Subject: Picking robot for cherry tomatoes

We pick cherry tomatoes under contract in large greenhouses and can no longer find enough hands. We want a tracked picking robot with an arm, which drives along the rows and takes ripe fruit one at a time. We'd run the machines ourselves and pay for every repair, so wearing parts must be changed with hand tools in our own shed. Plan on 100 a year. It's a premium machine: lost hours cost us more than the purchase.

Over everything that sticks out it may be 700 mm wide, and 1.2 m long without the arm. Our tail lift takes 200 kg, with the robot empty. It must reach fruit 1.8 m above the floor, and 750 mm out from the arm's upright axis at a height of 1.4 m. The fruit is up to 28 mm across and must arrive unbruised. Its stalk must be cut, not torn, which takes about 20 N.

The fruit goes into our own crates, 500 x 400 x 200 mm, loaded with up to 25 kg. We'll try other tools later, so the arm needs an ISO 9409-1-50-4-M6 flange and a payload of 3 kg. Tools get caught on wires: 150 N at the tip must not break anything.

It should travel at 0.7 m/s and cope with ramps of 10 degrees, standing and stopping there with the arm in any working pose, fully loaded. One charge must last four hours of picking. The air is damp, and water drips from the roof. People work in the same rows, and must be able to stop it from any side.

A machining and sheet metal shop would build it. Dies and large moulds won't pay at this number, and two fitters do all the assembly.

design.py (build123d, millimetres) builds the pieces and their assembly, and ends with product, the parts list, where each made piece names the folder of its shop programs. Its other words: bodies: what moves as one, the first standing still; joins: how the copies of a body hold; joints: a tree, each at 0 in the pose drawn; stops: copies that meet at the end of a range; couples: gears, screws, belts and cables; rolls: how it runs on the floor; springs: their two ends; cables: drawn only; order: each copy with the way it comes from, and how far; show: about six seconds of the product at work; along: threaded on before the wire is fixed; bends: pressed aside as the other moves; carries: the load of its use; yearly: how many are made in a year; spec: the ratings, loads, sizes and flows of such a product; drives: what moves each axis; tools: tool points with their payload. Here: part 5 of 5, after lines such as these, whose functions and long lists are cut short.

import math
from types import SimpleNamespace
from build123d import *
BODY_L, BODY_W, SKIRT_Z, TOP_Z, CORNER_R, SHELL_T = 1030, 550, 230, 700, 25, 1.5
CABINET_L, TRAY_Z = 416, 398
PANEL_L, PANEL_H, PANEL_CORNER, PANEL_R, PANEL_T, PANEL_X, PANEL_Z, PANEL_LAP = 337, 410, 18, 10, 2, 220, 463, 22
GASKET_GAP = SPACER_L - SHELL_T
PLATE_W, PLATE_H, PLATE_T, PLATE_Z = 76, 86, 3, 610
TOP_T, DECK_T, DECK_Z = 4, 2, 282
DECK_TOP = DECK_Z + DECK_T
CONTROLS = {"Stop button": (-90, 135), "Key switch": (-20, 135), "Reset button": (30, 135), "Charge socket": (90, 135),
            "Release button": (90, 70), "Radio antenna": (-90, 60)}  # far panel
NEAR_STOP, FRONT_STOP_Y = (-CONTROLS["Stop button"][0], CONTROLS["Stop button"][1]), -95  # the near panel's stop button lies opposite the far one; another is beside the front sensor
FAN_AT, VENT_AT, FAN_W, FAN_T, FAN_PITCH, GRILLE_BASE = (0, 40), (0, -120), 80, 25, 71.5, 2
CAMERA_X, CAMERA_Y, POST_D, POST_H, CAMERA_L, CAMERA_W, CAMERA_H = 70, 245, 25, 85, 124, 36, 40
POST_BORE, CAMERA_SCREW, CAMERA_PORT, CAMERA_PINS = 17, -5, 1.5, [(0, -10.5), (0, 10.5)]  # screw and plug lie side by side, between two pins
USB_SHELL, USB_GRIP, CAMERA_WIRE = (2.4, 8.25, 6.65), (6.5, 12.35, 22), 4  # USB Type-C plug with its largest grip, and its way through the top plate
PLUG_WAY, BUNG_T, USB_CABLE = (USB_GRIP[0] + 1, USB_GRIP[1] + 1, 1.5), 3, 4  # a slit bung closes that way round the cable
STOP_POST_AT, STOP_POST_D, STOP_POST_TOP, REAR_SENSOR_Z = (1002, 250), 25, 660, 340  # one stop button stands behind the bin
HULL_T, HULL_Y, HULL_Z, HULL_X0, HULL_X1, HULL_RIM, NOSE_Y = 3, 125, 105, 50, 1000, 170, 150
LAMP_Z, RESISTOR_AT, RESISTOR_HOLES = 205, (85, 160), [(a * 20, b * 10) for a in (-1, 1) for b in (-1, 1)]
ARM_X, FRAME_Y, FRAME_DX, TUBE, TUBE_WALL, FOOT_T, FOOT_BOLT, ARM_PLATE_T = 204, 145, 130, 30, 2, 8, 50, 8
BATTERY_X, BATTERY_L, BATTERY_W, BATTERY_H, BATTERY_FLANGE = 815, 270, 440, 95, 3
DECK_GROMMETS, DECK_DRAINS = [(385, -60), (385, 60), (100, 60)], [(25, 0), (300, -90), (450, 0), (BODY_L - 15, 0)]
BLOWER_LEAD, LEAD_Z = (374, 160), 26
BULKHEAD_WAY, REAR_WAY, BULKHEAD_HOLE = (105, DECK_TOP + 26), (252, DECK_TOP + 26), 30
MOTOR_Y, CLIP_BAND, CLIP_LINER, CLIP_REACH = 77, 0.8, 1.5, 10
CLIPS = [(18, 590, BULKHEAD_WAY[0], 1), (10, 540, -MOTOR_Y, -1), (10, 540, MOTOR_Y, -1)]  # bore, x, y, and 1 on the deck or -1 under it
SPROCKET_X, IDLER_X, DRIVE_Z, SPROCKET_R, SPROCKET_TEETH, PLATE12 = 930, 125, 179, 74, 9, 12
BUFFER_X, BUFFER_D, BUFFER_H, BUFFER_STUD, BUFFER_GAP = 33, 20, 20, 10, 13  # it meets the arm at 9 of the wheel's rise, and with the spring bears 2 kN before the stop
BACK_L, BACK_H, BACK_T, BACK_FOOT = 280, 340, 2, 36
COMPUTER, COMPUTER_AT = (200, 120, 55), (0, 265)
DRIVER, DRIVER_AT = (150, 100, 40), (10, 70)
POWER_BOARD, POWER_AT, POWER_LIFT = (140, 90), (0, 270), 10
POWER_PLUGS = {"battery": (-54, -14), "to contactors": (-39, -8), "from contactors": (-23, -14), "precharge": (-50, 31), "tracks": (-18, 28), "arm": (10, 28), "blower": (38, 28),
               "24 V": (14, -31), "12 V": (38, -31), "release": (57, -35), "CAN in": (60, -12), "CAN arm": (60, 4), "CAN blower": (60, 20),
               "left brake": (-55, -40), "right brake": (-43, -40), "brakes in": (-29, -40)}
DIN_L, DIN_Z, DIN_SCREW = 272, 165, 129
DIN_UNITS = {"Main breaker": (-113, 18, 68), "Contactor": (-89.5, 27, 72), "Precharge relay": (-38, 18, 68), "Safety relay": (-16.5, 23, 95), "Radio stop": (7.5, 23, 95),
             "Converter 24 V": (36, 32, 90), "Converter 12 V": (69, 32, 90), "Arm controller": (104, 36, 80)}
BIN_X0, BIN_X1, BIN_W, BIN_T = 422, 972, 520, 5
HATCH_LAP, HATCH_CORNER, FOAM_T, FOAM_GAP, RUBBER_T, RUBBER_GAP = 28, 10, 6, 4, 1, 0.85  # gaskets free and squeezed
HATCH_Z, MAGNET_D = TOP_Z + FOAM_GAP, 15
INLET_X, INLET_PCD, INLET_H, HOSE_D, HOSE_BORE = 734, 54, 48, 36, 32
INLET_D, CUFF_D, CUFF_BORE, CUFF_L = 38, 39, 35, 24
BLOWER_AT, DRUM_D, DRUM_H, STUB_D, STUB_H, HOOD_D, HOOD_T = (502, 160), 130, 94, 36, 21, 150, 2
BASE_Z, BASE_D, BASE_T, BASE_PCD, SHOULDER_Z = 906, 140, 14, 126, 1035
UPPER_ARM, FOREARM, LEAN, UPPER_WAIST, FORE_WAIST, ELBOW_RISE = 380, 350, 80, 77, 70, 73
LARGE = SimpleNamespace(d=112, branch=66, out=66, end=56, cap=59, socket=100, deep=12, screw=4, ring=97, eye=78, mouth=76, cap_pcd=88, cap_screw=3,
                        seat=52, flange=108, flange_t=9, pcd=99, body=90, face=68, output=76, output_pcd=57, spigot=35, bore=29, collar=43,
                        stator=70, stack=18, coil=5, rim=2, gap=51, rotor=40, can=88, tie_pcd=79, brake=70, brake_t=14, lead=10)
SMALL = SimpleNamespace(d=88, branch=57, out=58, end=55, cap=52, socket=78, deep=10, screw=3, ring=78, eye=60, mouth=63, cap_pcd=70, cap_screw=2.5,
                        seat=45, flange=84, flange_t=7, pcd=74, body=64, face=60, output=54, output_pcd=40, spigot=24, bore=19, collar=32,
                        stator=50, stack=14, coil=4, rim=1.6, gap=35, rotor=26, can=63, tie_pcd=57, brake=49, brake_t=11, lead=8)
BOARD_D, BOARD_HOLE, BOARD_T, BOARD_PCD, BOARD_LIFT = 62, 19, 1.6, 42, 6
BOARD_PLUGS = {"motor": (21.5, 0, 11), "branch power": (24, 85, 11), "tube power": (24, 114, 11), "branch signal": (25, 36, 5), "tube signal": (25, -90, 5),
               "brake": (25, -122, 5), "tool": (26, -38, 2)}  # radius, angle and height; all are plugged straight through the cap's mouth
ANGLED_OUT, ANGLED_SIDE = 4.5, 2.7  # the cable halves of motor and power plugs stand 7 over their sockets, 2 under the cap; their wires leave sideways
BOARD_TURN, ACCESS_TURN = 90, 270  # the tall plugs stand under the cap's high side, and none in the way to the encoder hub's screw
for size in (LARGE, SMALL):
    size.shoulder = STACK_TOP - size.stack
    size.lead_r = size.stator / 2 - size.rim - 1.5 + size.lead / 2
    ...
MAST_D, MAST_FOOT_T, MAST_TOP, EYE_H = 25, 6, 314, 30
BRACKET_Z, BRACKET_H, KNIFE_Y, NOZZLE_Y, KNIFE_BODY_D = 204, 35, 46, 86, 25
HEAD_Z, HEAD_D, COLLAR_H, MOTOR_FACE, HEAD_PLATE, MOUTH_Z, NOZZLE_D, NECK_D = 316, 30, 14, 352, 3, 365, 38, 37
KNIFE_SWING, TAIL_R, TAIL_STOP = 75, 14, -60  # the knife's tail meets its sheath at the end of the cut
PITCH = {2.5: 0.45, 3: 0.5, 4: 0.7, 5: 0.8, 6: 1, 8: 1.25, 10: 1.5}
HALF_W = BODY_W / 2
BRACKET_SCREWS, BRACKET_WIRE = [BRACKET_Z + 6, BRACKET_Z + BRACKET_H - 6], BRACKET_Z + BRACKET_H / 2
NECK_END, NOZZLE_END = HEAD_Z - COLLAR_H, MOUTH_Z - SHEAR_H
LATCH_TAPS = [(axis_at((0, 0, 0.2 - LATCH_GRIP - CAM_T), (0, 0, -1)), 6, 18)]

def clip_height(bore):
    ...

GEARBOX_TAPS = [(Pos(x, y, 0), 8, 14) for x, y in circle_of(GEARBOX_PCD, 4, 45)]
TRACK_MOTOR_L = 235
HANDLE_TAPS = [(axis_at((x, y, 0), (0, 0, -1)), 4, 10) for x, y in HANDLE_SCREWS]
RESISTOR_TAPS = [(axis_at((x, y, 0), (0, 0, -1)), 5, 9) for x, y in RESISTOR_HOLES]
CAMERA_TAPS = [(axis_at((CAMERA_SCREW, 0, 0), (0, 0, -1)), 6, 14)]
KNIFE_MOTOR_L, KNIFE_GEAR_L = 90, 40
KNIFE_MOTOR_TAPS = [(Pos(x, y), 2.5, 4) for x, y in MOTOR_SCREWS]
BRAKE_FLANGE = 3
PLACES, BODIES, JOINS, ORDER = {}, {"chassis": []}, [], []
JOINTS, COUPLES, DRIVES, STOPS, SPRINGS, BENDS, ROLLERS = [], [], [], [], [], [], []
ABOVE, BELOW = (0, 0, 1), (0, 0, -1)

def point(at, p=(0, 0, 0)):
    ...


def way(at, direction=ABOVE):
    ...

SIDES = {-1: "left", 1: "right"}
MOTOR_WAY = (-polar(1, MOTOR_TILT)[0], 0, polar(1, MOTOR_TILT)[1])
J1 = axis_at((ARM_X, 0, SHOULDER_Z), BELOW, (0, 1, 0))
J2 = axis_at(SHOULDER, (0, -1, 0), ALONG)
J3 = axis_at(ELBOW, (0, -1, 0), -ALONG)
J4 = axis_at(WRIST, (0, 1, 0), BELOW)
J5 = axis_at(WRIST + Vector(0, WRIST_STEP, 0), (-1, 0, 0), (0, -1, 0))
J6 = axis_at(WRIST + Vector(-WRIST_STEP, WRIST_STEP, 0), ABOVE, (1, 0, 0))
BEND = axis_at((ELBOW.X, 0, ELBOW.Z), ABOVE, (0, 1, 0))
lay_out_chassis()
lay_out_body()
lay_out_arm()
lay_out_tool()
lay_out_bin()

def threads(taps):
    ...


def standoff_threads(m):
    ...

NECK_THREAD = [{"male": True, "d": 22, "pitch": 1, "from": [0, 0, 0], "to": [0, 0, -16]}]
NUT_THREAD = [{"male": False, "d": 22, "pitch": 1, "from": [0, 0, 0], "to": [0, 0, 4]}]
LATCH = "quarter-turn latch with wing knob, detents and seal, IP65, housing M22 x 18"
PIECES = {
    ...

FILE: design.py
    "Track gear motor": {"bought": "right-angle planetary gear motor, brushless 48 V 500 W, 30 to 1, 40 N m, with 0.7 N m brake (48 V 7 W) and encoder, IP65", "material": "aluminium and steel", "finish": "black paint", "grams": 4400, "threads": threads(GEARBOX_TAPS)},
    "Track gear motor output": {"bought": "right-angle planetary gear motor, brushless 48 V 500 W, 30 to 1, 40 N m, with 0.7 N m brake (48 V 7 W) and encoder, IP65", "material": "steel", "finish": "steel", "grams": 460},
    "Battery": {"bought": "lithium iron phosphate battery 48 V 40 Ah with protection board, thermistor, fuses and enable input, IP65", "material": "steel case", "finish": "blue paint", "grams": 17000},
    "Brake resistor": {"bought": "braking resistor 10 ohm 100 W", "material": "aluminium", "finish": "aluminium", "grams": 110, "threads": threads(RESISTOR_TAPS)},
    "Computer": {"bought": "fanless vision computer 12 V 40 W with wireless link and tilt sensor", "material": "aluminium", "finish": "dark grey paint", "grams": 1400},
    "Track driver": {"bought": "two-channel brushless servo driver 48 V 2 x 30 A, CAN, with stop ramp input, 48 V high-side brake outputs and 24 V logic supply", "material": "aluminium", "finish": "aluminium", "grams": 600},
    "DIN rail": {"bought": "DIN rail TH35 x 7.5, 272 long", "material": "steel", "finish": "zinc steel", "grams": 89},
    "Main breaker": {"bought": "DC circuit breaker 40 A for DIN rail", "material": "plastic", "finish": "light grey plastic", "grams": 120},
    "Contactor": {"bought": "DC contactor 63 A, 24 V coil for DIN rail", "material": "plastic", "finish": "light grey plastic", "grams": 220},
    "Safety relay": {"bought": "two-channel safety relay 24 V with instant and off-delayed outputs, for DIN rail", "material": "plastic", "finish": "light grey plastic", "grams": 170},
    "Precharge relay": {"bought": "timer relay 24 V with one instant and one on-delayed contact, for DIN rail", "material": "plastic", "finish": "light grey plastic", "grams": 70},
    "Radio stop": {"bought": "two-channel receiver of a radio emergency stop, 24 V, for DIN rail", "material": "plastic", "finish": "light grey plastic", "grams": 160},
    "Converter 24 V": {"bought": "DC converter 48 V to 24 V 5 A for DIN rail", "material": "plastic", "finish": "light grey plastic", "grams": 330},
    "Converter 12 V": {"bought": "DC converter 48 V to 12 V 10 A for DIN rail", "material": "plastic", "finish": "light grey plastic", "grams": 330},
    "Arm controller": {"bought": "motion controller 24 V with two CAN ports for DIN rail", "material": "plastic", "finish": "light grey plastic", "grams": 200},
    "Stop button": {"bought": "compact emergency stop for a 22 mm hole, two NC contacts in the barrel", "material": "plastic", "finish": "red plastic", "grams": 60, "threads": NECK_THREAD},
    "Key switch": {"bought": "key selector switch 22 mm, 2 positions", "material": "plastic", "finish": "chrome", "grams": 55, "threads": NECK_THREAD},
    "Reset button": {"bought": "push button 22 mm, 1 NO", "material": "plastic", "finish": "blue plastic", "grams": 30, "threads": NECK_THREAD},
    "Release button": {"bought": "shrouded push button 22 mm, 2 NO", "material": "plastic", "finish": "black plastic", "grams": 35, "threads": NECK_THREAD},
    "Radio antenna": {"bought": "puck antenna for a 22 mm hole, IP67", "material": "plastic", "finish": "black plastic", "grams": 45, "threads": NECK_THREAD},
    "Charge socket": {"bought": "two-pole charging socket 22 mm, 58 V 15 A, with cap", "material": "plastic", "finish": "black plastic", "grams": 35, "threads": NECK_THREAD},
    "Obstacle sensor": {"bought": "ultrasonic obstacle sensor M22, 24 V", "material": "plastic", "finish": "light grey plastic", "grams": 35, "threads": NECK_THREAD},
    "Ground sensor": {"bought": "wide ultrasonic ground sensor M22, 24 V", "material": "plastic", "finish": "dark grey plastic", "grams": 60, "threads": NECK_THREAD},
    "Blower socket": {"bought": "five-pole panel socket 22 mm with its angled plug, 60 V 10 A", "material": "plastic", "finish": "black plastic", "grams": 45, "threads": NECK_THREAD},
    "Relief valve": {"bought": "vacuum relief valve M22 with sealing ring, opens at 2 kPa", "material": "plastic", "finish": "black plastic", "grams": 25, "threads": NECK_THREAD},
    "Panel nut": {"bought": "panel nut M22x1", "material": "brass", "finish": "nickel", "grams": 7, "threads": NUT_THREAD},
    "Fan": {"bought": "axial fan 80 x 80 x 25, 24 V 2 W", "material": "PBT", "finish": "black plastic", "grams": 80},
    "Fan guard": {"bought": "wire finger guard 80 mm", "material": "steel", "finish": "chrome", "grams": 14},
    "Filter grille": {"bought": "louvred filter grille for an 80 mm fan, with mat and gasket, IP54", "material": "ABS", "finish": "black plastic", "grams": 45},
    "Crate": {"bought": "vented fruit crate 500 x 400 x 200, food grade", "material": "polypropylene", "finish": "light grey plastic", "grams": 1300},
    "Door handle": {"bought": "bar handle, 96 between its M4 threads", "material": "aluminium", "finish": "aluminium", "grams": 35, "threads": threads(HANDLE_TAPS)},
    "Latch housing": {"bought": LATCH, "material": "glass-filled nylon", "finish": "black plastic", "grams": 8, "threads": NECK_THREAD},
    "Latch spindle": {"bought": LATCH, "material": "glass-filled nylon", "finish": "black plastic", "grams": 15, "threads": threads(LATCH_TAPS)},
    "Latch cam": {"bought": "ramped cam 45 for a quarter-turn latch, square 8", "material": "stainless steel 304", "finish": "stainless steel", "grams": 20},
    "Depth camera": {"bought": "stereo depth camera 124 x 36 x 40, USB 3, 5 V 3 W", "material": "aluminium", "finish": "black paint", "grams": 190, "threads": threads(CAMERA_TAPS)},
    "USB plug": {"bought": "USB-C plug, moulded on the camera's 4 mm cable", "material": "PVC", "finish": "black plastic", "grams": 3},
    "Tool camera": {"bought": "smart camera 25 mm with ring light, CAN, 12 V 2 W", "material": "aluminium", "finish": "black paint", "grams": 30},
    "Blower": {"bought": "brushless vacuum blower 48 V 100 W, 60 m3/h at 1.2 kPa, 3 kPa shut, with driver and vacuum sensor", "material": "aluminium and steel", "finish": "zinc steel", "grams": 700},
    "Air filter": {"bought": "drop-in basket filter 62 x 40", "material": "polyester felt on plastic", "finish": "white plastic", "grams": 40},
    "Knife motor": {"bought": "22 mm brushless motor with encoder, CAN driver and steel planetary gearbox 330 to 1, 12 V 7 W, 1.5 N m at 20 rpm", "material": "steel", "finish": "steel", "grams": 175, "threads": threads(KNIFE_MOTOR_TAPS)},
    "Knife motor shaft": {"bought": "22 mm brushless motor with encoder, CAN driver and steel planetary gearbox 330 to 1, 12 V 7 W, 1.5 N m at 20 rpm", "material": "steel", "finish": "bright steel", "grams": 4},
    "Motor encoder ring": {"bought": "absolute nonius encoder ring 34.5 x 21 x 3, axial tracks of 32 and 31 pole pairs, poles 1.5 wide", "material": "steel and ferrite", "finish": "dark grey", "grams": 10},
    "Joint encoder ring": {"bought": "absolute nonius encoder ring 34.5 x 21 x 3, axial tracks of 32 and 31 pole pairs, poles 1.5 wide", "material": "steel and ferrite", "finish": "dark grey", "grams": 10},
    "Board standoff": {"bought": "hexagon standoff M2.5 x 6 + 4, 4 across flats", "material": "brass", "finish": "brass", "grams": 0.7, "threads": standoff_threads(2.5)},
    "Blower standoff": {"bought": "hexagon standoff M4 x 45 + 6, 7 across flats", "material": "brass", "finish": "nickel", "grams": 15, "threads": standoff_threads(4)},
    "Drum grommet": {"bought": "cable grommet, hole 12, bore 7", "material": "rubber", "finish": "black rubber", "grams": 1},
    "Bearing 6702 inner ring": {"bought": "deep groove ball bearing 6702-ZZ, 15 x 21 x 4", "material": "bearing steel", "finish": "bright steel", "grams": 1.6},
    "Bearing 6702 outer ring": {"bought": "deep groove ball bearing 6702-ZZ, 15 x 21 x 4", "material": "bearing steel", "finish": "bright steel", "grams": 2.2},
    "Bearing 6805 inner ring": {"bought": "BEARING 6805"},
    "Bearing 6805 outer ring": {"bought": "BEARING 6805"},
    "Bearing 6204 inner ring": {"bought": "BEARING 6204"},
    "Bearing 6204 outer ring": {"bought": "BEARING 6204"},
    "Bearing 6205 inner ring": {"bought": "BEARING 6205"},
    "Bearing 6205 outer ring": {"bought": "BEARING 6205"},
    "Circlip 47": {"bought": "bore circlip DIN 472 47 x 1.75", "material": "spring steel", "finish": "blackened steel", "grams": 7, "flexible": True},
    "Circlip 52": {"bought": "bore circlip DIN 472 52 x 2", "material": "spring steel", "finish": "blackened steel", "grams": 9, "flexible": True},
    "Circlip 55": {"bought": "shaft circlip DIN 471 55 x 2", "material": "spring steel", "finish": "blackened steel", "grams": 11, "flexible": True},
    "Circlip 25": {"bought": "shaft circlip DIN 471 25 x 1.2", "material": "spring steel", "finish": "blackened steel", "grams": 2, "flexible": True},
    "Pivot bush": {"bought": "PTFE-lined collar bush, bore 20, outside 23, 11.5 long", "material": "bronze and PTFE on steel", "finish": "bronze", "grams": 11},
    "Bump buffer": {"bought": "stop buffer 20 x 20 with stud M6 x 10, 80 Shore A, 900 N at 6 mm", "material": "polyurethane rubber", "finish": "black rubber", "grams": 14, "flexible": True,
                    "threads": [{"male": True, "d": 6, "pitch": PITCH[6], "from": [0, 0, 0], "to": [0, 0, -BUFFER_STUD]}]},
    "Stop screw": {"bought": "shoulder screw 12 x 20, M10, ISO 7379, 12.9", "material": "alloy steel 12.9", "finish": "blackened steel", "grams": 40,
                   "threads": [{"male": True, "d": 10, "pitch": PITCH[10], "from": [0, 0, -3], "to": [0, 0, -16]}]},
    "Key": {"bought": "parallel key DIN 6885 A 8 x 7 x 40", "material": "steel", "finish": "steel", "grams": 17},
    "Hub cap": {"bought": "snap-in hub cap 47", "material": "PP", "finish": "chrome", "grams": 5},
    "Large washer M8": {"bought": "large washer ISO 7093 M8", "material": "steel", "finish": "zinc steel", "grams": 6},
    "Washer M10": {"bought": "ISO7089 M10"},
    "Grommet 40": {"bought": "cable grommet, hole 40, bore 32", "material": "rubber", "finish": "black rubber", "grams": 5},
    "Grommet 30": {"bought": "cable grommet, hole 30, bore 24", "material": "rubber", "finish": "black rubber", "grams": 3},
    "Cable clip 10": {"bought": "rubber-lined P-clip 10 mm, band 12 wide, M5", "material": "steel", "finish": "zinc steel", "grams": 7},
    "Cable clip 18": {"bought": "rubber-lined P-clip 18 mm, band 12 wide, M5", "material": "steel", "finish": "zinc steel", "grams": 11},
    "Hose cuff": {"bought": "end cuff of the suction hose, for a tail of 35", "material": "TPU", "finish": "#6b6b6d plastic", "grams": 6},
    "Hose clamp": {"bought": "ear clamp 39, band 7 x 0.7", "material": "stainless steel 304", "finish": "stainless steel", "grams": 5, "flexible": True},
    "Hatch magnet": {"bought": "MAGNET 15x2"},
    "Insert M4": {"bought": "INSERT M4x6"},
    "Sealing washer M4": {"bought": "NYLON M4"},
    "Tube plug": {"bought": "ribbed plug for tube 25 x 1 to 2.5", "material": "LDPE", "finish": "light grey plastic", "grams": 2},
    "Bracket sleeve": {"bought": "silicone sleeving 8 x 1, cut to length", "material": "silicone", "finish": "white rubber", "grams": 0.6},
    "Spring washer M8": {"bought": "spring lock washer M8, DIN 7980, square section, 8.1 x 12.7 x 2", "material": "spring steel", "finish": "zinc steel", "grams": 1.2},
    "Spring washer M6": {"bought": "spring lock washer M6, DIN 7980, square section, 6.1 x 9.9 x 1.6", "material": "spring steel", "finish": "blackened steel", "grams": 0.6},
    "Bin foot": {"bought": "self-adhesive rubber foot 30 x 10", "material": "rubber", "finish": "black rubber", "grams": 8},
    "Dowel": {"bought": "ISO2338 6x16"},
    "Long dowel": {"bought": "ISO2338 6x20"},
    "Pin": {"bought": "ISO2338 3x8"},
    "Diamond pin": {"bought": "diamond locating pin, large head, hardened, head 3 g6 x 3.8, press-in shank 2 s6 x 4", "material": "tool steel", "finish": "bright steel", "grams": 0.3},
    "Camera pin": {"bought": "ISO2338 2x8"},
    "Clinch standoff": {"bought": "STANDOFF M3x12"},
    "Gasket spacer": {"bought": "STANDOFF M3x5"},
    "Clinch nut M4": {"bought": "CLINCH M4"},
    "Clinch nut M5": {"bought": "CLINCH M5"},
    "Weld nut M8": {"bought": "hexagon weld nut DIN 929 M8", "material": "steel", "finish": "black paint", "grams": 6, "threads": threads([(Pos(0, 0, 6.5), 8, 7.4)])},
    "Lock nut M4": {"bought": "ISO10511 M4"},
    "Lock nut M5": {"bought": "ISO7040 M5"},
    "Black button screw M4x40": {"bought": "ISO7380 M4x40", "finish": "blackened steel"},
    "Black button screw M4x8": {"bought": "ISO7380 M4x8", "finish": "blackened steel"},
    "Black button screw M8x25": {"bought": "ISO7380 M8x25", "finish": "blackened steel"},
    "Black cap screw M6x20": {"bought": "ISO4762 M6x20", "finish": "blackened steel"},
    "Black cap screw M6x35": {"bought": "ISO4762 M6x35", "finish": "blackened steel"},

    "Black sunk screw M2.5x10": {"bought": "ISO10642 M2.5x10", "finish": "blackened steel"},
    "Black sunk screw M3x10": {"bought": "ISO10642 M3x10", "finish": "blackened steel"},
    "Black sunk screw M3x6": {"bought": "ISO10642 M3x6", "finish": "blackened steel"},
    "Blanking screw": {"bought": "nylon set screw M5 x 4", "material": "nylon", "finish": "white plastic", "grams": 0.1,
                       "threads": [{"male": True, "d": 5, "pitch": PITCH[5], "from": [0, 0, 0], "to": [0, 0, -4]}]},
    "Button screw M2.5x6": {"bought": "ISO7380 M2.5x6"},
    "Button screw M3x6": {"bought": "ISO7380 M3x6"},
    "Button screw M4x12": {"bought": "ISO7380 M4x12"},
    "Button screw M4x14": {"bought": "ISO7380 M4x14"},
    "Button screw M4x16": {"bought": "ISO7380 M4x16"},
    "Button screw M4x35": {"bought": "ISO7380 M4x35"},
    "Button screw M5x10": {"bought": "ISO7380 M5x10"},
    "Button screw M5x12": {"bought": "ISO7380 M5x12"},
    "Button screw M5x8": {"bought": "ISO7380 M5x8"},
    "Button screw M6x16": {"bought": "ISO7380 M6x16"},
    "Button screw M8x12": {"bought": "ISO7380 M8x12"},
    "Cap screw M10x30": {"bought": "ISO4762 M10x30"},
    "Cap screw M2.5x5": {"bought": "ISO4762 M2.5x5"},
    "Cap screw M3x10": {"bought": "ISO4762 M3x10"},
    "Cap screw M3x12": {"bought": "ISO4762 M3x12"},
    "Cap screw M3x50": {"bought": "ISO4762 M3x50"},
    "Cap screw M4x12": {"bought": "ISO4762 M4x12"},
    "Cap screw M4x16": {"bought": "ISO4762 M4x16"},
    "Cap screw M4x55": {"bought": "ISO4762 M4x55"},
    "Cap screw M4x8": {"bought": "ISO4762 M4x8"},
    "Cap screw M5x10": {"bought": "ISO4762 M5x10", "finish": "stainless steel"},
    "Cap screw M6x100": {"bought": "ISO4762 M6x100"},
    "Cap screw M8x16": {"bought": "ISO4762 M8x16"},
    "Cap screw M8x20": {"bought": "ISO4762 M8x20"},
    "Cap screw M8x25": {"bought": "ISO4762 M8x25"},
    "Set screw M3x4": {"bought": "ISO4026 M3x4"},
    "Set screw M3x6": {"bought": "ISO4026 M3x6"},
    "Set screw M4x6": {"bought": "ISO4026 M4x6"},
    "Sunk screw M3x10": {"bought": "ISO10642 M3x10"},
    "Sunk screw M4x12": {"bought": "ISO10642 M4x12"},
}


def stop(body, at, p, direction):
    return [body, point(at, p), way(at, Vector(*direction).normalized())]


def lead(d, stops, finish="black rubber"):
    return {"d": d, "finish": finish, "through": stops}


def fixed(d, *rows, finish="black rubber"):
    """A cable on the chassis; each row is x, y, z and a direction."""
    return lead(d, [stop("chassis", Location(), row[:3], row[3]) for row in rows], finish)


def back(stops):
    return [[body, p, [-v for v in direction]] for body, p, direction in stops[::-1]]


FORWARD, REARWARD, NEAR, FAR = (-1, 0, 0), (1, 0, 0), (0, -1, 0), (0, 1, 0)
ARM = [(LARGE, J1, "shoulder", "chassis"), (LARGE, J2, "upper arm", "shoulder"), (LARGE, J3, "upper arm", "forearm"),
       (SMALL, J4, "forearm", "wrist 1"), (SMALL, J5, "wrist 1", "wrist 2"), (SMALL, J6, "wrist 2", "tool")]


def toward_plug(at, name):
    """The joint's axes, turned so that x passes through a plug of its board."""
    return at * Rot(0, 0, BOARD_TURN - BOARD_PLUGS[name][1])


def plug_mouth(k, name, direction, y=0):
    """Where a wire leaves a plug of joint k; an angled plug gives it out at its side."""
    size, at, link, driven = ARM[k]
    radius, angle, high = BOARD_PLUGS[name]
    if name == "motor" or "power" in name:
        radius, high = radius + math.copysign(ANGLED_SIDE, direction[0]), high + ANGLED_OUT
    return stop(link, toward_plug(at, name), (radius, y, size.board - BOARD_T - high), direction)


def by_tube(k, name, y, pin=0):
    """From a plug of joint k over the encoder hub, through the cable tube and out of the hub; pin is the lead's place along the plug."""
    size, at, link, driven = ARM[k]
    return [plug_mouth(k, name, FORWARD if "power" in name else (-1, 0, -1), pin), stop(link, toward_plug(at, name), (10, pin, size.tube_end - 7), FORWARD),
            stop(link, at, (0, y, size.tube_end + 2), ABOVE), stop(driven, at, (0, y, size.out + 6), ABOVE)]


def by_branch(k, name, y, pin):
    """From a plug of joint k round the board's rim, past the motor can and out of the branch."""
    size, at, link, driven = ARM[k]
    x, rim = size.can / 2 + (4 if size is LARGE else 6), BOARD_D / 2 + (5 if size is LARGE else 4)
    return [plug_mouth(k, name, (1, 0, 0.5 * ("power" in name)), pin), stop(link, toward_plug(at, name), (rim, pin, size.board - 1), (0.2, -0.6 * ("signal" in name), 1)),
            stop(link, at, (x, y + 10 * ("signal" in name), -15), (0, -0.5 * ("signal" in name), 1)), stop(link, at, (x + 12, y, 0), REARWARD)]


def trunk(d, y, pin, kind, plug, finish):
    """One core of the 48 V twin, or the lead with the CAN pair and the auxiliary rail, from board to board."""
    tube, branch = f"tube {kind}", f"branch {kind}"
    riser = [stop("chassis", Location(), p, d) for p, d in ((board_terminal(plug, -pin)[:3], FAR), ((ARM_X + 2 * y, 45, 630), ABOVE), ((ARM_X + y, 0, TOP_Z), ABOVE), ((ARM_X + y, 0, BASE_Z), ABOVE))]
    elbow = [stop("forearm", BEND, (10, y, 35), (-1, 0, 2)), stop("forearm", BEND, (0, y, ELBOW_RISE + 100), ABOVE)]
    tubes, branches = [by_tube(k, tube, y, pin) for k in range(len(ARM))], [by_branch(k, branch, y, pin) for k in range(len(ARM))]
    ways = [riser + back(tubes[0]), branches[0] + back(tubes[1])[1:], branches[1] + back(by_branch(2, branch, -y, pin)),
            tubes[2] + elbow + back(branches[3]), tubes[3][:-1] + back(branches[4]), tubes[4][:-1] + back(branches[5])]
    return [lead(d, stops, finish) for stops in ways]


def motor_leads(k):
    """Three phase wires side by side through the can's floor and round the board's rim; and the pairs of thermistor and brake, which share a plug."""
    size, at, link, driven = ARM[k]
    motor, brake, rim = toward_plug(at, "motor"), toward_plug(at, "brake"), max(size.brake, BOARD_D) / 2 + 2

    def from_coils(x, y):
        return [stop(link, motor, (size.stator / 2 - size.rim, y, size.shoulder - 1.5), (1, 0, -0.8)),
                *[stop(link, motor, (size.lead_r + x, y, z), BELOW) for z in (size.bearing - 3, size.can_end - BRAKE_FLANGE)]]

    phases = [from_coils(0.6, 2.05 * s) + [stop(link, motor, (rim, 2.5 * s, size.board), (-0.1, 0, -1)), *back([plug_mouth(k, "motor", (1, 0, 0.4), 3.5 * s)])] for s in (-1, 0, 1)]
    to_plug = [stop(link, brake, (rim + 1, 0, size.board + 1), BELOW), plug_mouth(k, "brake", FORWARD)]
    round_brake = [stop(link, motor * Rot(0, 0, turn), (rim + 1, 0, size.brake_end + 2), FAR) for turn in (25, 65, 105)]
    return [*[lead(2, stops, "orange plastic") for stops in phases], lead(1.2, from_coils(2.4, 1) + round_brake + to_plug, "white plastic"),
            lead(1.2, [stop(link, brake, (size.brake / 2, 0, size.brake_end + 2), REARWARD), *to_plug], "blue plastic")]


def rail_terminal(name, top, shift=0):
    """Where a cable enters a unit on the rail, from above or below."""
    return (ARM_X - DIN_UNITS[name][0] - shift, 30, DECK_TOP + DIN_Z + (45 if top else -45), BELOW if top else ABOVE)


def leaving(row):
    return (*row[:3], [-v for v in row[3]])


def control(name, behind):
    return (PANEL_X - CONTROLS[name][0], HALF_W + GASKET_GAP + PANEL_T - behind, PANEL_Z + CONTROLS[name][1], NEAR)


def board_terminal(name, shift=0):
    """Where a cable enters its plug on the power board."""
    x, z = POWER_PLUGS[name]
    return (ARM_X - x - shift, BACK_T + POWER_LIFT + BOARD_T + 8, DECK_TOP + POWER_AT[1] + z, NEAR)


def board_to_rail(d, name, unit, shift=0, unit_shift=0, finish="red plastic"):
    start, end = leaving(board_terminal(name, shift)), rail_terminal(unit, True, unit_shift)
    return fixed(d, start, ((start[0] + end[0]) / 2, 62, start[2] - 14, BELOW), end, finish=finish)


def rail_loop(d, start, end, drop, finish):
    """A lead that hangs under the rail between two units, each given with the shift of its terminal."""
    a, b = leaving(rail_terminal(start[0], False, start[1])), rail_terminal(end[0], False, end[1])
    return fixed(d, a, ((a[0] + b[0]) / 2, a[1] + drop / 2 - 7, a[2] - drop, (b[0] - a[0], 0, 0)), b, finish=finish)


def from_rear(y):
    """The stops of a lead from the tray's rear corner along its far wall and through the bulkhead."""
    return [(940, HALF_W - 11 + y, DECK_TOP + 20, FORWARD), (470, HALF_W - 11 + y, DECK_TOP + 24, FORWARD), (CABINET_L, REAR_WAY[0] + 5 + y, REAR_WAY[1], FORWARD), (330, 215 + y, 400, (-1, -0.6, 1.5))]


COMPUTER_TOP, COMPUTER_LOW, DRIVER_TOP = DECK_TOP + COMPUTER_AT[1] + COMPUTER[1] / 2, DECK_TOP + COMPUTER_AT[1] - COMPUTER[1] / 2, DECK_TOP + DRIVER_AT[1] + DRIVER[1] / 2
MOTOR_END = (SPROCKET_X + TRACK_MOTOR_L * MOTOR_WAY[0], DRIVE_Z + TRACK_MOTOR_L * MOTOR_WAY[2])
PAIR = [(-1, "red plastic"), (1, "black plastic")]
STOP_BACK = control("Stop button", 40)[:3]  # the back of the far panel's stop button; the near panel's lies opposite


def from_battery(y, z):
    """The stops of a lead from the battery through its clip and the bulkhead; y and z place it in the bundle."""
    bore, clip_x, clip_y, face = CLIPS[0]
    return [(x, clip_y + y, level + z, FORWARD) for x, level in ((BATTERY_X - BATTERY_L / 2, BULKHEAD_WAY[1]), (clip_x, DECK_TOP + clip_height(bore)), (CABINET_L, BULKHEAD_WAY[1]))]


def from_track_motor(side, y):
    """The stops of a lead from a track motor through its clip and up through the deck; y places it in the bundle."""
    bore, clip_x, clip_y, face = CLIPS[1]
    return [(MOTOR_END[0], side * MOTOR_Y + y, MOTOR_END[1], MOTOR_WAY), *[(clip_x + x, side * MOTOR_Y + y, DECK_Z - clip_height(bore), FORWARD) for x in (12, -12)],
            (425, side * 64 + y, 245, FORWARD), (DECK_GROMMETS[0][0] - 4, side * 60 - 5 * (side > 0) + y, DECK_Z, ABOVE)]


def to_battery(y, z):
    return [leaving(row) for row in from_battery(y, z)[::-1]]


# The furthest pose takes 1.71 m with a bend of three diameters at each cuff, so it stays slack there. The slack hangs behind the arm and over the bin's far side
HOSE = lead(HOSE_D, [
    stop("tool", J6, (0, NOZZLE_Y, NECK_END - CUFF_L), BELOW), stop("tool", J6, (0, NOZZLE_Y, 200), BELOW), stop("wrist 2", J6, (67, 57, -54), (0.2, -0.5, -1)),
    stop("forearm", Location(), (-80, 160, 1170), (1, 0.8, -0.65)), stop("upper arm", Location(), (167, 255, 1025), (1, -0.1, -0.35)), stop("chassis", Location(), (555, 248, 975), (1, -0.17, -0.15)),
    stop("hatch", Location(), (INLET_X, 0, HATCH_Z + BIN_T + RUBBER_GAP + INLET_H), BELOW)], "#6b6b6d plastic")
# Rails: the key switch wakes the battery, which gives 48 V through its own 50 A fuse and the 40 A main breaker; its charging lead has a 15 A fuse.
#   Unswitched, fused at 7.5 A on the power board, it feeds the converters: 24 V 5 A for safety relay, radio stop, contactor coils, arm controller,
#   the track driver's logic, the three ultrasonic sensors and the fan; 12 V 10 A for the computer, which feeds the depth cameras by USB.
#   Switched by two contactors in series, it feeds the power board's drive side: track driver 30 A, arm trunk 15 A, blower 7.5 A.
#   At a start the first contactor closes, the precharge relay fills the drive side through 22 ohm (2.4 A at most), and half a second later it closes the second.
#   The auxiliary rail, 48 V 2 A, feeds the arm's logic and brakes through diodes: from the drive side, or from the unswitched rail while the release button is held.
#   No lead fits a socket of another rail. The power board's lamps are for service, and are read with the control panel off.
# Stop, category 1: all four stop buttons and the radio stop lie in series on the safety relay's two channels. Its instant outputs start the ramps of track driver
#   and arm controller; 0.9 s later its delayed outputs drop the contactors, and all brakes close without supply.
#   The tracks ramp at 0.1 g. They run at 0.8 m/s only with the arm folded over the bin, and at 0.2 m/s with it out; the tilt sensor halts them beyond 10 degrees,
#   and beyond 5 the arm stays within 0.8 m ahead. Should the supply fail, the two track brakes give 0.31 g on the level with an empty crate, where the robot with its arm folded tips at 0.45 g.
# Release: with the drives dead, the release button opens the track brakes through diodes on the power board, whatever state the track driver is in,
#   and the arm's brakes with each motor's phases shorted, so that the robot can be pushed and the arm sinks slowly. It takes 1.3 A, and the tool stays dead.
# Tracks: each motor's phases and encoder run in one hybrid cable to its channel of the track driver, which also switches the braking resistor.
#   Each brake (48 V, 0.15 A) has its own lead to the power board, and a third lead brings the driver's two brake outputs there.
# Arm: the trunk's 48 V twin (two cores of 1.5 mm2 in PTFE; plugs of 15 A, 30 A peak; the controller paces the axes to 12 A in all) and the signal lead run from drive board
#   to drive board. Each length is finished and tested on the bench, and is drawn through its cable tube with its plugs on.
#   Each board drives its motor (8 A rated, 16 A peak, by three wires of 1 mm2 on a plug like the trunk's) and its brake (24 V by pulses), and reads both encoder rings.
# Tool: the board of J6 gives CAN, and 12 V 1 A made from the switched 48 V alone, to the tool camera and the knife motor, so every stop cuts the knife.
#   The blower has its own driver and vacuum sensor, on CAN.
CABLES = [
    HOSE,
    fixed(10, *from_battery(-3.5, 0), rail_terminal("Main breaker", False), finish="red plastic"),
    board_to_rail(6, "battery", "Main breaker"), board_to_rail(5, "to contactors", "Contactor"), board_to_rail(5, "from contactors", "Contactor", 0, 28),
    rail_loop(5, ("Contactor", 0), ("Contactor", 28), 15, "red plastic"), rail_loop(3, ("Contactor", 36), ("Precharge relay", 4), 12, "red plastic"),
    board_to_rail(3, "precharge", "Precharge relay"),
    fixed(6, leaving(board_terminal("tracks")), (ARM_X + 40, 45, 645, (0, -1, 1)), (ARM_X + 70, -20, 660, NEAR), (ARM_X + 100, -80, 560, BELOW), (ARM_X + 85, -60, 472, (-0.3, 1, -1)), (ARM_X + 70, -18, DRIVER_TOP, BELOW), finish="red plastic"),
    board_to_rail(3, "24 V", "Converter 24 V"), board_to_rail(3, "12 V", "Converter 12 V"),
    rail_loop(3, ("Converter 24 V", 0), ("Safety relay", 0), 22, "blue plastic"), rail_loop(3, ("Converter 24 V", 8), ("Arm controller", -8), 27, "blue plastic"),
    rail_loop(2, ("Safety relay", -6), ("Contactor", -8), 34, "yellow plastic"), rail_loop(2, ("Safety relay", -9), ("Precharge relay", 7), 8, "yellow plastic"),
    rail_loop(3, ("Safety relay", 6), ("Radio stop", 0), 10, "yellow plastic"), rail_loop(2, ("Safety relay", 9), ("Arm controller", -14), 44, "yellow plastic"),
    fixed(4, leaving(rail_terminal("Safety relay", False, 3)), (300, 60, 350, REARWARD), (362, 0, 400, (0, -1, 0.6)), (300, -30, 440, FORWARD), (ARM_X + 60, -18, DRIVER_TOP, BELOW), finish="yellow plastic"),
    fixed(4, leaving(rail_terminal("Converter 12 V", False)), (48, 20, 360, (-0.3, -1, 0)), (100, -30, 440, (0.3, 0, 1)), (ARM_X - 80, -25, COMPUTER_LOW, ABOVE), finish="blue plastic"),
    fixed(4, (ARM_X - 85, -25, COMPUTER_TOP, ABOVE), (ARM_X - 88, 0, 645, FAR), (ARM_X - 100, 32, 600, BELOW), rail_terminal("Arm controller", True), finish="green plastic"),
    board_to_rail(3, "CAN in", "Arm controller", unit_shift=-10, finish="green plastic"),
    fixed(4, (ARM_X, -25, COMPUTER_LOW, BELOW), (ARM_X, -18, DRIVER_TOP, BELOW), finish="green plastic"),
    *[fixed(7, *from_track_motor(side, -1.5), (368, -55 + 15 * side, 430, (-0.5, -0.5 * (side > 0), 1)),
            (310, -25 + 5 * side, 462 + 8 * side, FORWARD), (ARM_X + 35 - 10 * side, -18, DRIVER_TOP, BELOW), finish="orange plastic") for side in SIDES],
    *[fixed(3, *from_track_motor(side, 3.5), (380, 50 + 10 * side, 440, (-0.2, 0.3 * (side < 0), 1)), (310, 78 + 2 * side, 514, FORWARD), board_terminal(f"{hand} brake"), finish="blue plastic")
      for side, hand in SIDES.items()],
    fixed(3, leaving(board_terminal("brakes in")), (300, 86, 510, REARWARD), (362, 10, 490, NEAR), (310, -40, 478, FORWARD), (ARM_X + 12, -18, DRIVER_TOP, BELOW), finish="blue plastic"),
    fixed(4, (HULL_X0 + 7, -RESISTOR_AT[0], RESISTOR_AT[1] + 25, ABOVE), (70, -40, 250, (0.3, 1, 0.2)), (DECK_GROMMETS[2][0], 54, DECK_Z, ABOVE), (50, 0, 330, NEAR), (110, -30, 440, (1, 0, 0.3)), (ARM_X - 45, -18, DRIVER_TOP, BELOW)),
    fixed(4, (HULL_X0 + 27, 0, LAMP_Z, REARWARD), (105, 10, 240, (0, 0.4, 1)), (DECK_GROMMETS[2][0] + 6, 62, DECK_Z, ABOVE), rail_terminal("Arm controller", False, 8)),
    fixed(4, (36 - PLATE_T, 0, PLATE_Z, REARWARD), (52, 25, 580, (0, 0.5, -1)), rail_terminal("Arm controller", True, 10)),
    *[fixed(USB_CABLE, (CAMERA_X - side * CAMERA_PORT, side * CAMERA_Y, TOP_Z + POST_H - USB_GRIP[2], BELOW), (CAMERA_X - side * CAMERA_WIRE, side * CAMERA_Y, TOP_Z - 20, BELOW), (125, side * 120, 645, (0, -side, 0)),
            (ARM_X - 55 + 10 * side, -25, COMPUTER_TOP, BELOW)) for side in SIDES],
    *[fixed(4, control(name, behind), (ARM_X + 24 - 5 * k, 80, 560, (0, -1, -1.2)), rail_terminal("Safety relay", True, 12 * k - 6), finish="yellow plastic")
      for k, (name, behind) in enumerate((("Stop button", 40), ("Reset button", 36)))],
    fixed(4, (*STOP_POST_AT, STOP_POST_TOP - 40, BELOW), (*STOP_POST_AT, DECK_TOP + 34, BELOW), (STOP_POST_AT[0] - STOP_POST_D / 2, STOP_POST_AT[1], DECK_TOP + 20, FORWARD),
          *from_rear(2.5), (ARM_X + 30, 95, 540, (0, -1, -0.3)), rail_terminal("Safety relay", True), finish="yellow plastic"),
    fixed(4, (BODY_L - 36, 0, REAR_SENSOR_Z, FORWARD), (981, 25, REAR_SENSOR_Z, FAR), (981, 215, 330, (0, 1, -0.2)), *from_rear(-2.5), (130, 100, 540, (-0.5, -1, 0)), rail_terminal("Arm controller", True, -14)),
    fixed(4, (40, FRONT_STOP_Y, PLATE_Z, REARWARD), (200, -105, 600, REARWARD), (STOP_BACK[0] - 5, -STOP_BACK[1], STOP_BACK[2], NEAR), finish="yellow plastic"),
    fixed(4, (STOP_BACK[0] + 5, -STOP_BACK[1], STOP_BACK[2], FAR), (382, -160, 560, FAR), (382, 160, 560, FAR), (STOP_BACK[0] + 5, STOP_BACK[1], STOP_BACK[2], FAR), finish="yellow plastic"),
    fixed(3, control("Release button", 36), (140, 110, 530, NEAR), board_terminal("release"), finish="blue plastic"),
    fixed(3, control("Radio antenna", 20), (220, 110, 530, (-0.5, -1, 0)), rail_terminal("Radio stop", True)),
    fixed(4, control("Key switch", 36), (250, 180, 480, BELOW), (330, 109, 330, (1, 0, -0.4)), *to_battery(4, 4), finish="yellow plastic"),
    fixed(5, control("Charge socket", 24), (140, 200, 480, BELOW), (320, 112, 318, (1, -0.1, -0.2)), *to_battery(5, -2)),
    *[fixed(1.6, (PANEL_X + x, HALF_W + GASKET_GAP - FAN_T, PANEL_Z + FAN_AT[1], NEAR), (ARM_X + x, 120, 520, NEAR), rail_terminal("Converter 24 V", True, 10 - x), finish=finish) for x, finish in PAIR],
    *[fixed(d, leaving(board_terminal(plug)), (ARM_X, 78 + y, 600, REARWARD), (330, 90 + y, 600, (1, 0.5, 0)), (BLOWER_LEAD[0], BLOWER_LEAD[1] + y, TOP_Z - 24, ABOVE))
      for d, plug, y in ((4.5, "blower", -2.5), (3, "CAN blower", 2.5))],
    fixed(7, (BLOWER_LEAD[0] + 10, BLOWER_LEAD[1], TOP_Z + LEAD_Z, REARWARD), (BLOWER_AT[0] - 53, BLOWER_AT[1], TOP_Z + LEAD_Z, REARWARD)),
    *trunk(2.4, 3.2, 2.5, "power", "arm", "red plastic"), *trunk(2.4, 0.6, -2.5, "power", "arm", "black plastic"), *trunk(3, -2.6, 0, "signal", "CAN arm", "green plastic"),
    *[cable for k in range(len(ARM)) for cable in motor_leads(k)],
    lead(2.5, by_tube(5, "tool", -2, -1.5) + [stop("tool", J6, (-4.5, 0, z), ABOVE) for z in (130, BRACKET_Z - 4, MAST_TOP - 12)]),
    lead(3, by_tube(5, "tool", 2, 1.5) + [stop("tool", J6, p, direction) for p, direction in (  # four cores: 12 V, its return and the CAN pair
        ((4.5, 0, 130), ABOVE), ((3.5, -3, BRACKET_WIRE - 14), ABOVE), ((0, 7, BRACKET_WIRE), FAR), ((0, KNIFE_Y - 10, BRACKET_WIRE), FAR),
        ((0, KNIFE_Y, BRACKET_WIRE + 10), ABOVE), ((0, KNIFE_Y, MOTOR_FACE - KNIFE_MOTOR_L), ABOVE))]),
]
MOUTH = point(J6, (0, NOZZLE_Y, MOUTH_Z))
product = {
    "name": "Tracked fruit picking robot",
    "yearly": 100,
    "pieces": PIECES,
    "bodies": BODIES,
    "joins": JOINS,
    "joints": JOINTS,
    "stops": STOPS,
    "springs": SPRINGS,
    "bends": BENDS,
    "couples": COUPLES,
    "drives": DRIVES,
    "rolls": {"along": [-1, 0, 0], "wheels": ROLLERS, "driven_by": "left wheel 1"},  # the sprockets drive the tracks, and the road wheels run on these, not on the floor
    "tools": [{"on": "Nozzle-1", "at": MOUTH, "payload_kg": 3}],
    "carries": [{"on": ["Fruit cushion-1"], "newtons": 250}],
    "cables": CABLES,
    "order": ORDER,
    "show": [
        {"move": {"left sprocket": 240, "right sprocket": 240}, "seconds": 1.2, "steady": True},
        {"move": {"J1": -55, "J2": -35, "J3": 75, "J4": 40, "J5": 25, "J6": -30}, "seconds": 1.6},
        {"move": {"J2": -22, "J3": 62, "J4": 45}, "seconds": 0.7},
        {"move": {"knife": KNIFE_SWING}, "seconds": 1},
        {"move": {"knife": 0, "J2": -35, "J3": 75, "J6": 30}, "seconds": 1},
        {"move": {"J1": 0, "J2": 0, "J3": 0, "J4": 0, "J5": 0, "J6": 0}, "seconds": 1.5},
    ],
    "spec": {
        "grams": 145000,
        "volts": 48, "watts": 400, "run_hours": 4,  # the mean power while it picks; 1800 W at most
        "loads": [{"on": "Nozzle-1", "newtons": 150, "way": [1, 0, 0], "at": MOUTH}],
        "flows": [
            {"of": "air", "bar": 0.03, "in": point(J6, (0, NOZZLE_Y, MOUTH_Z - 3)), "out": point(J6, (0, NOZZLE_Y, NECK_END - 21)), "bore": 30},
            {"of": "air", "bar": 0.03, "in": [INLET_X, 0, HATCH_Z + INLET_H], "out": [*BLOWER_AT, TOP_Z - 60], "bore": 30},
        ],
    },
}
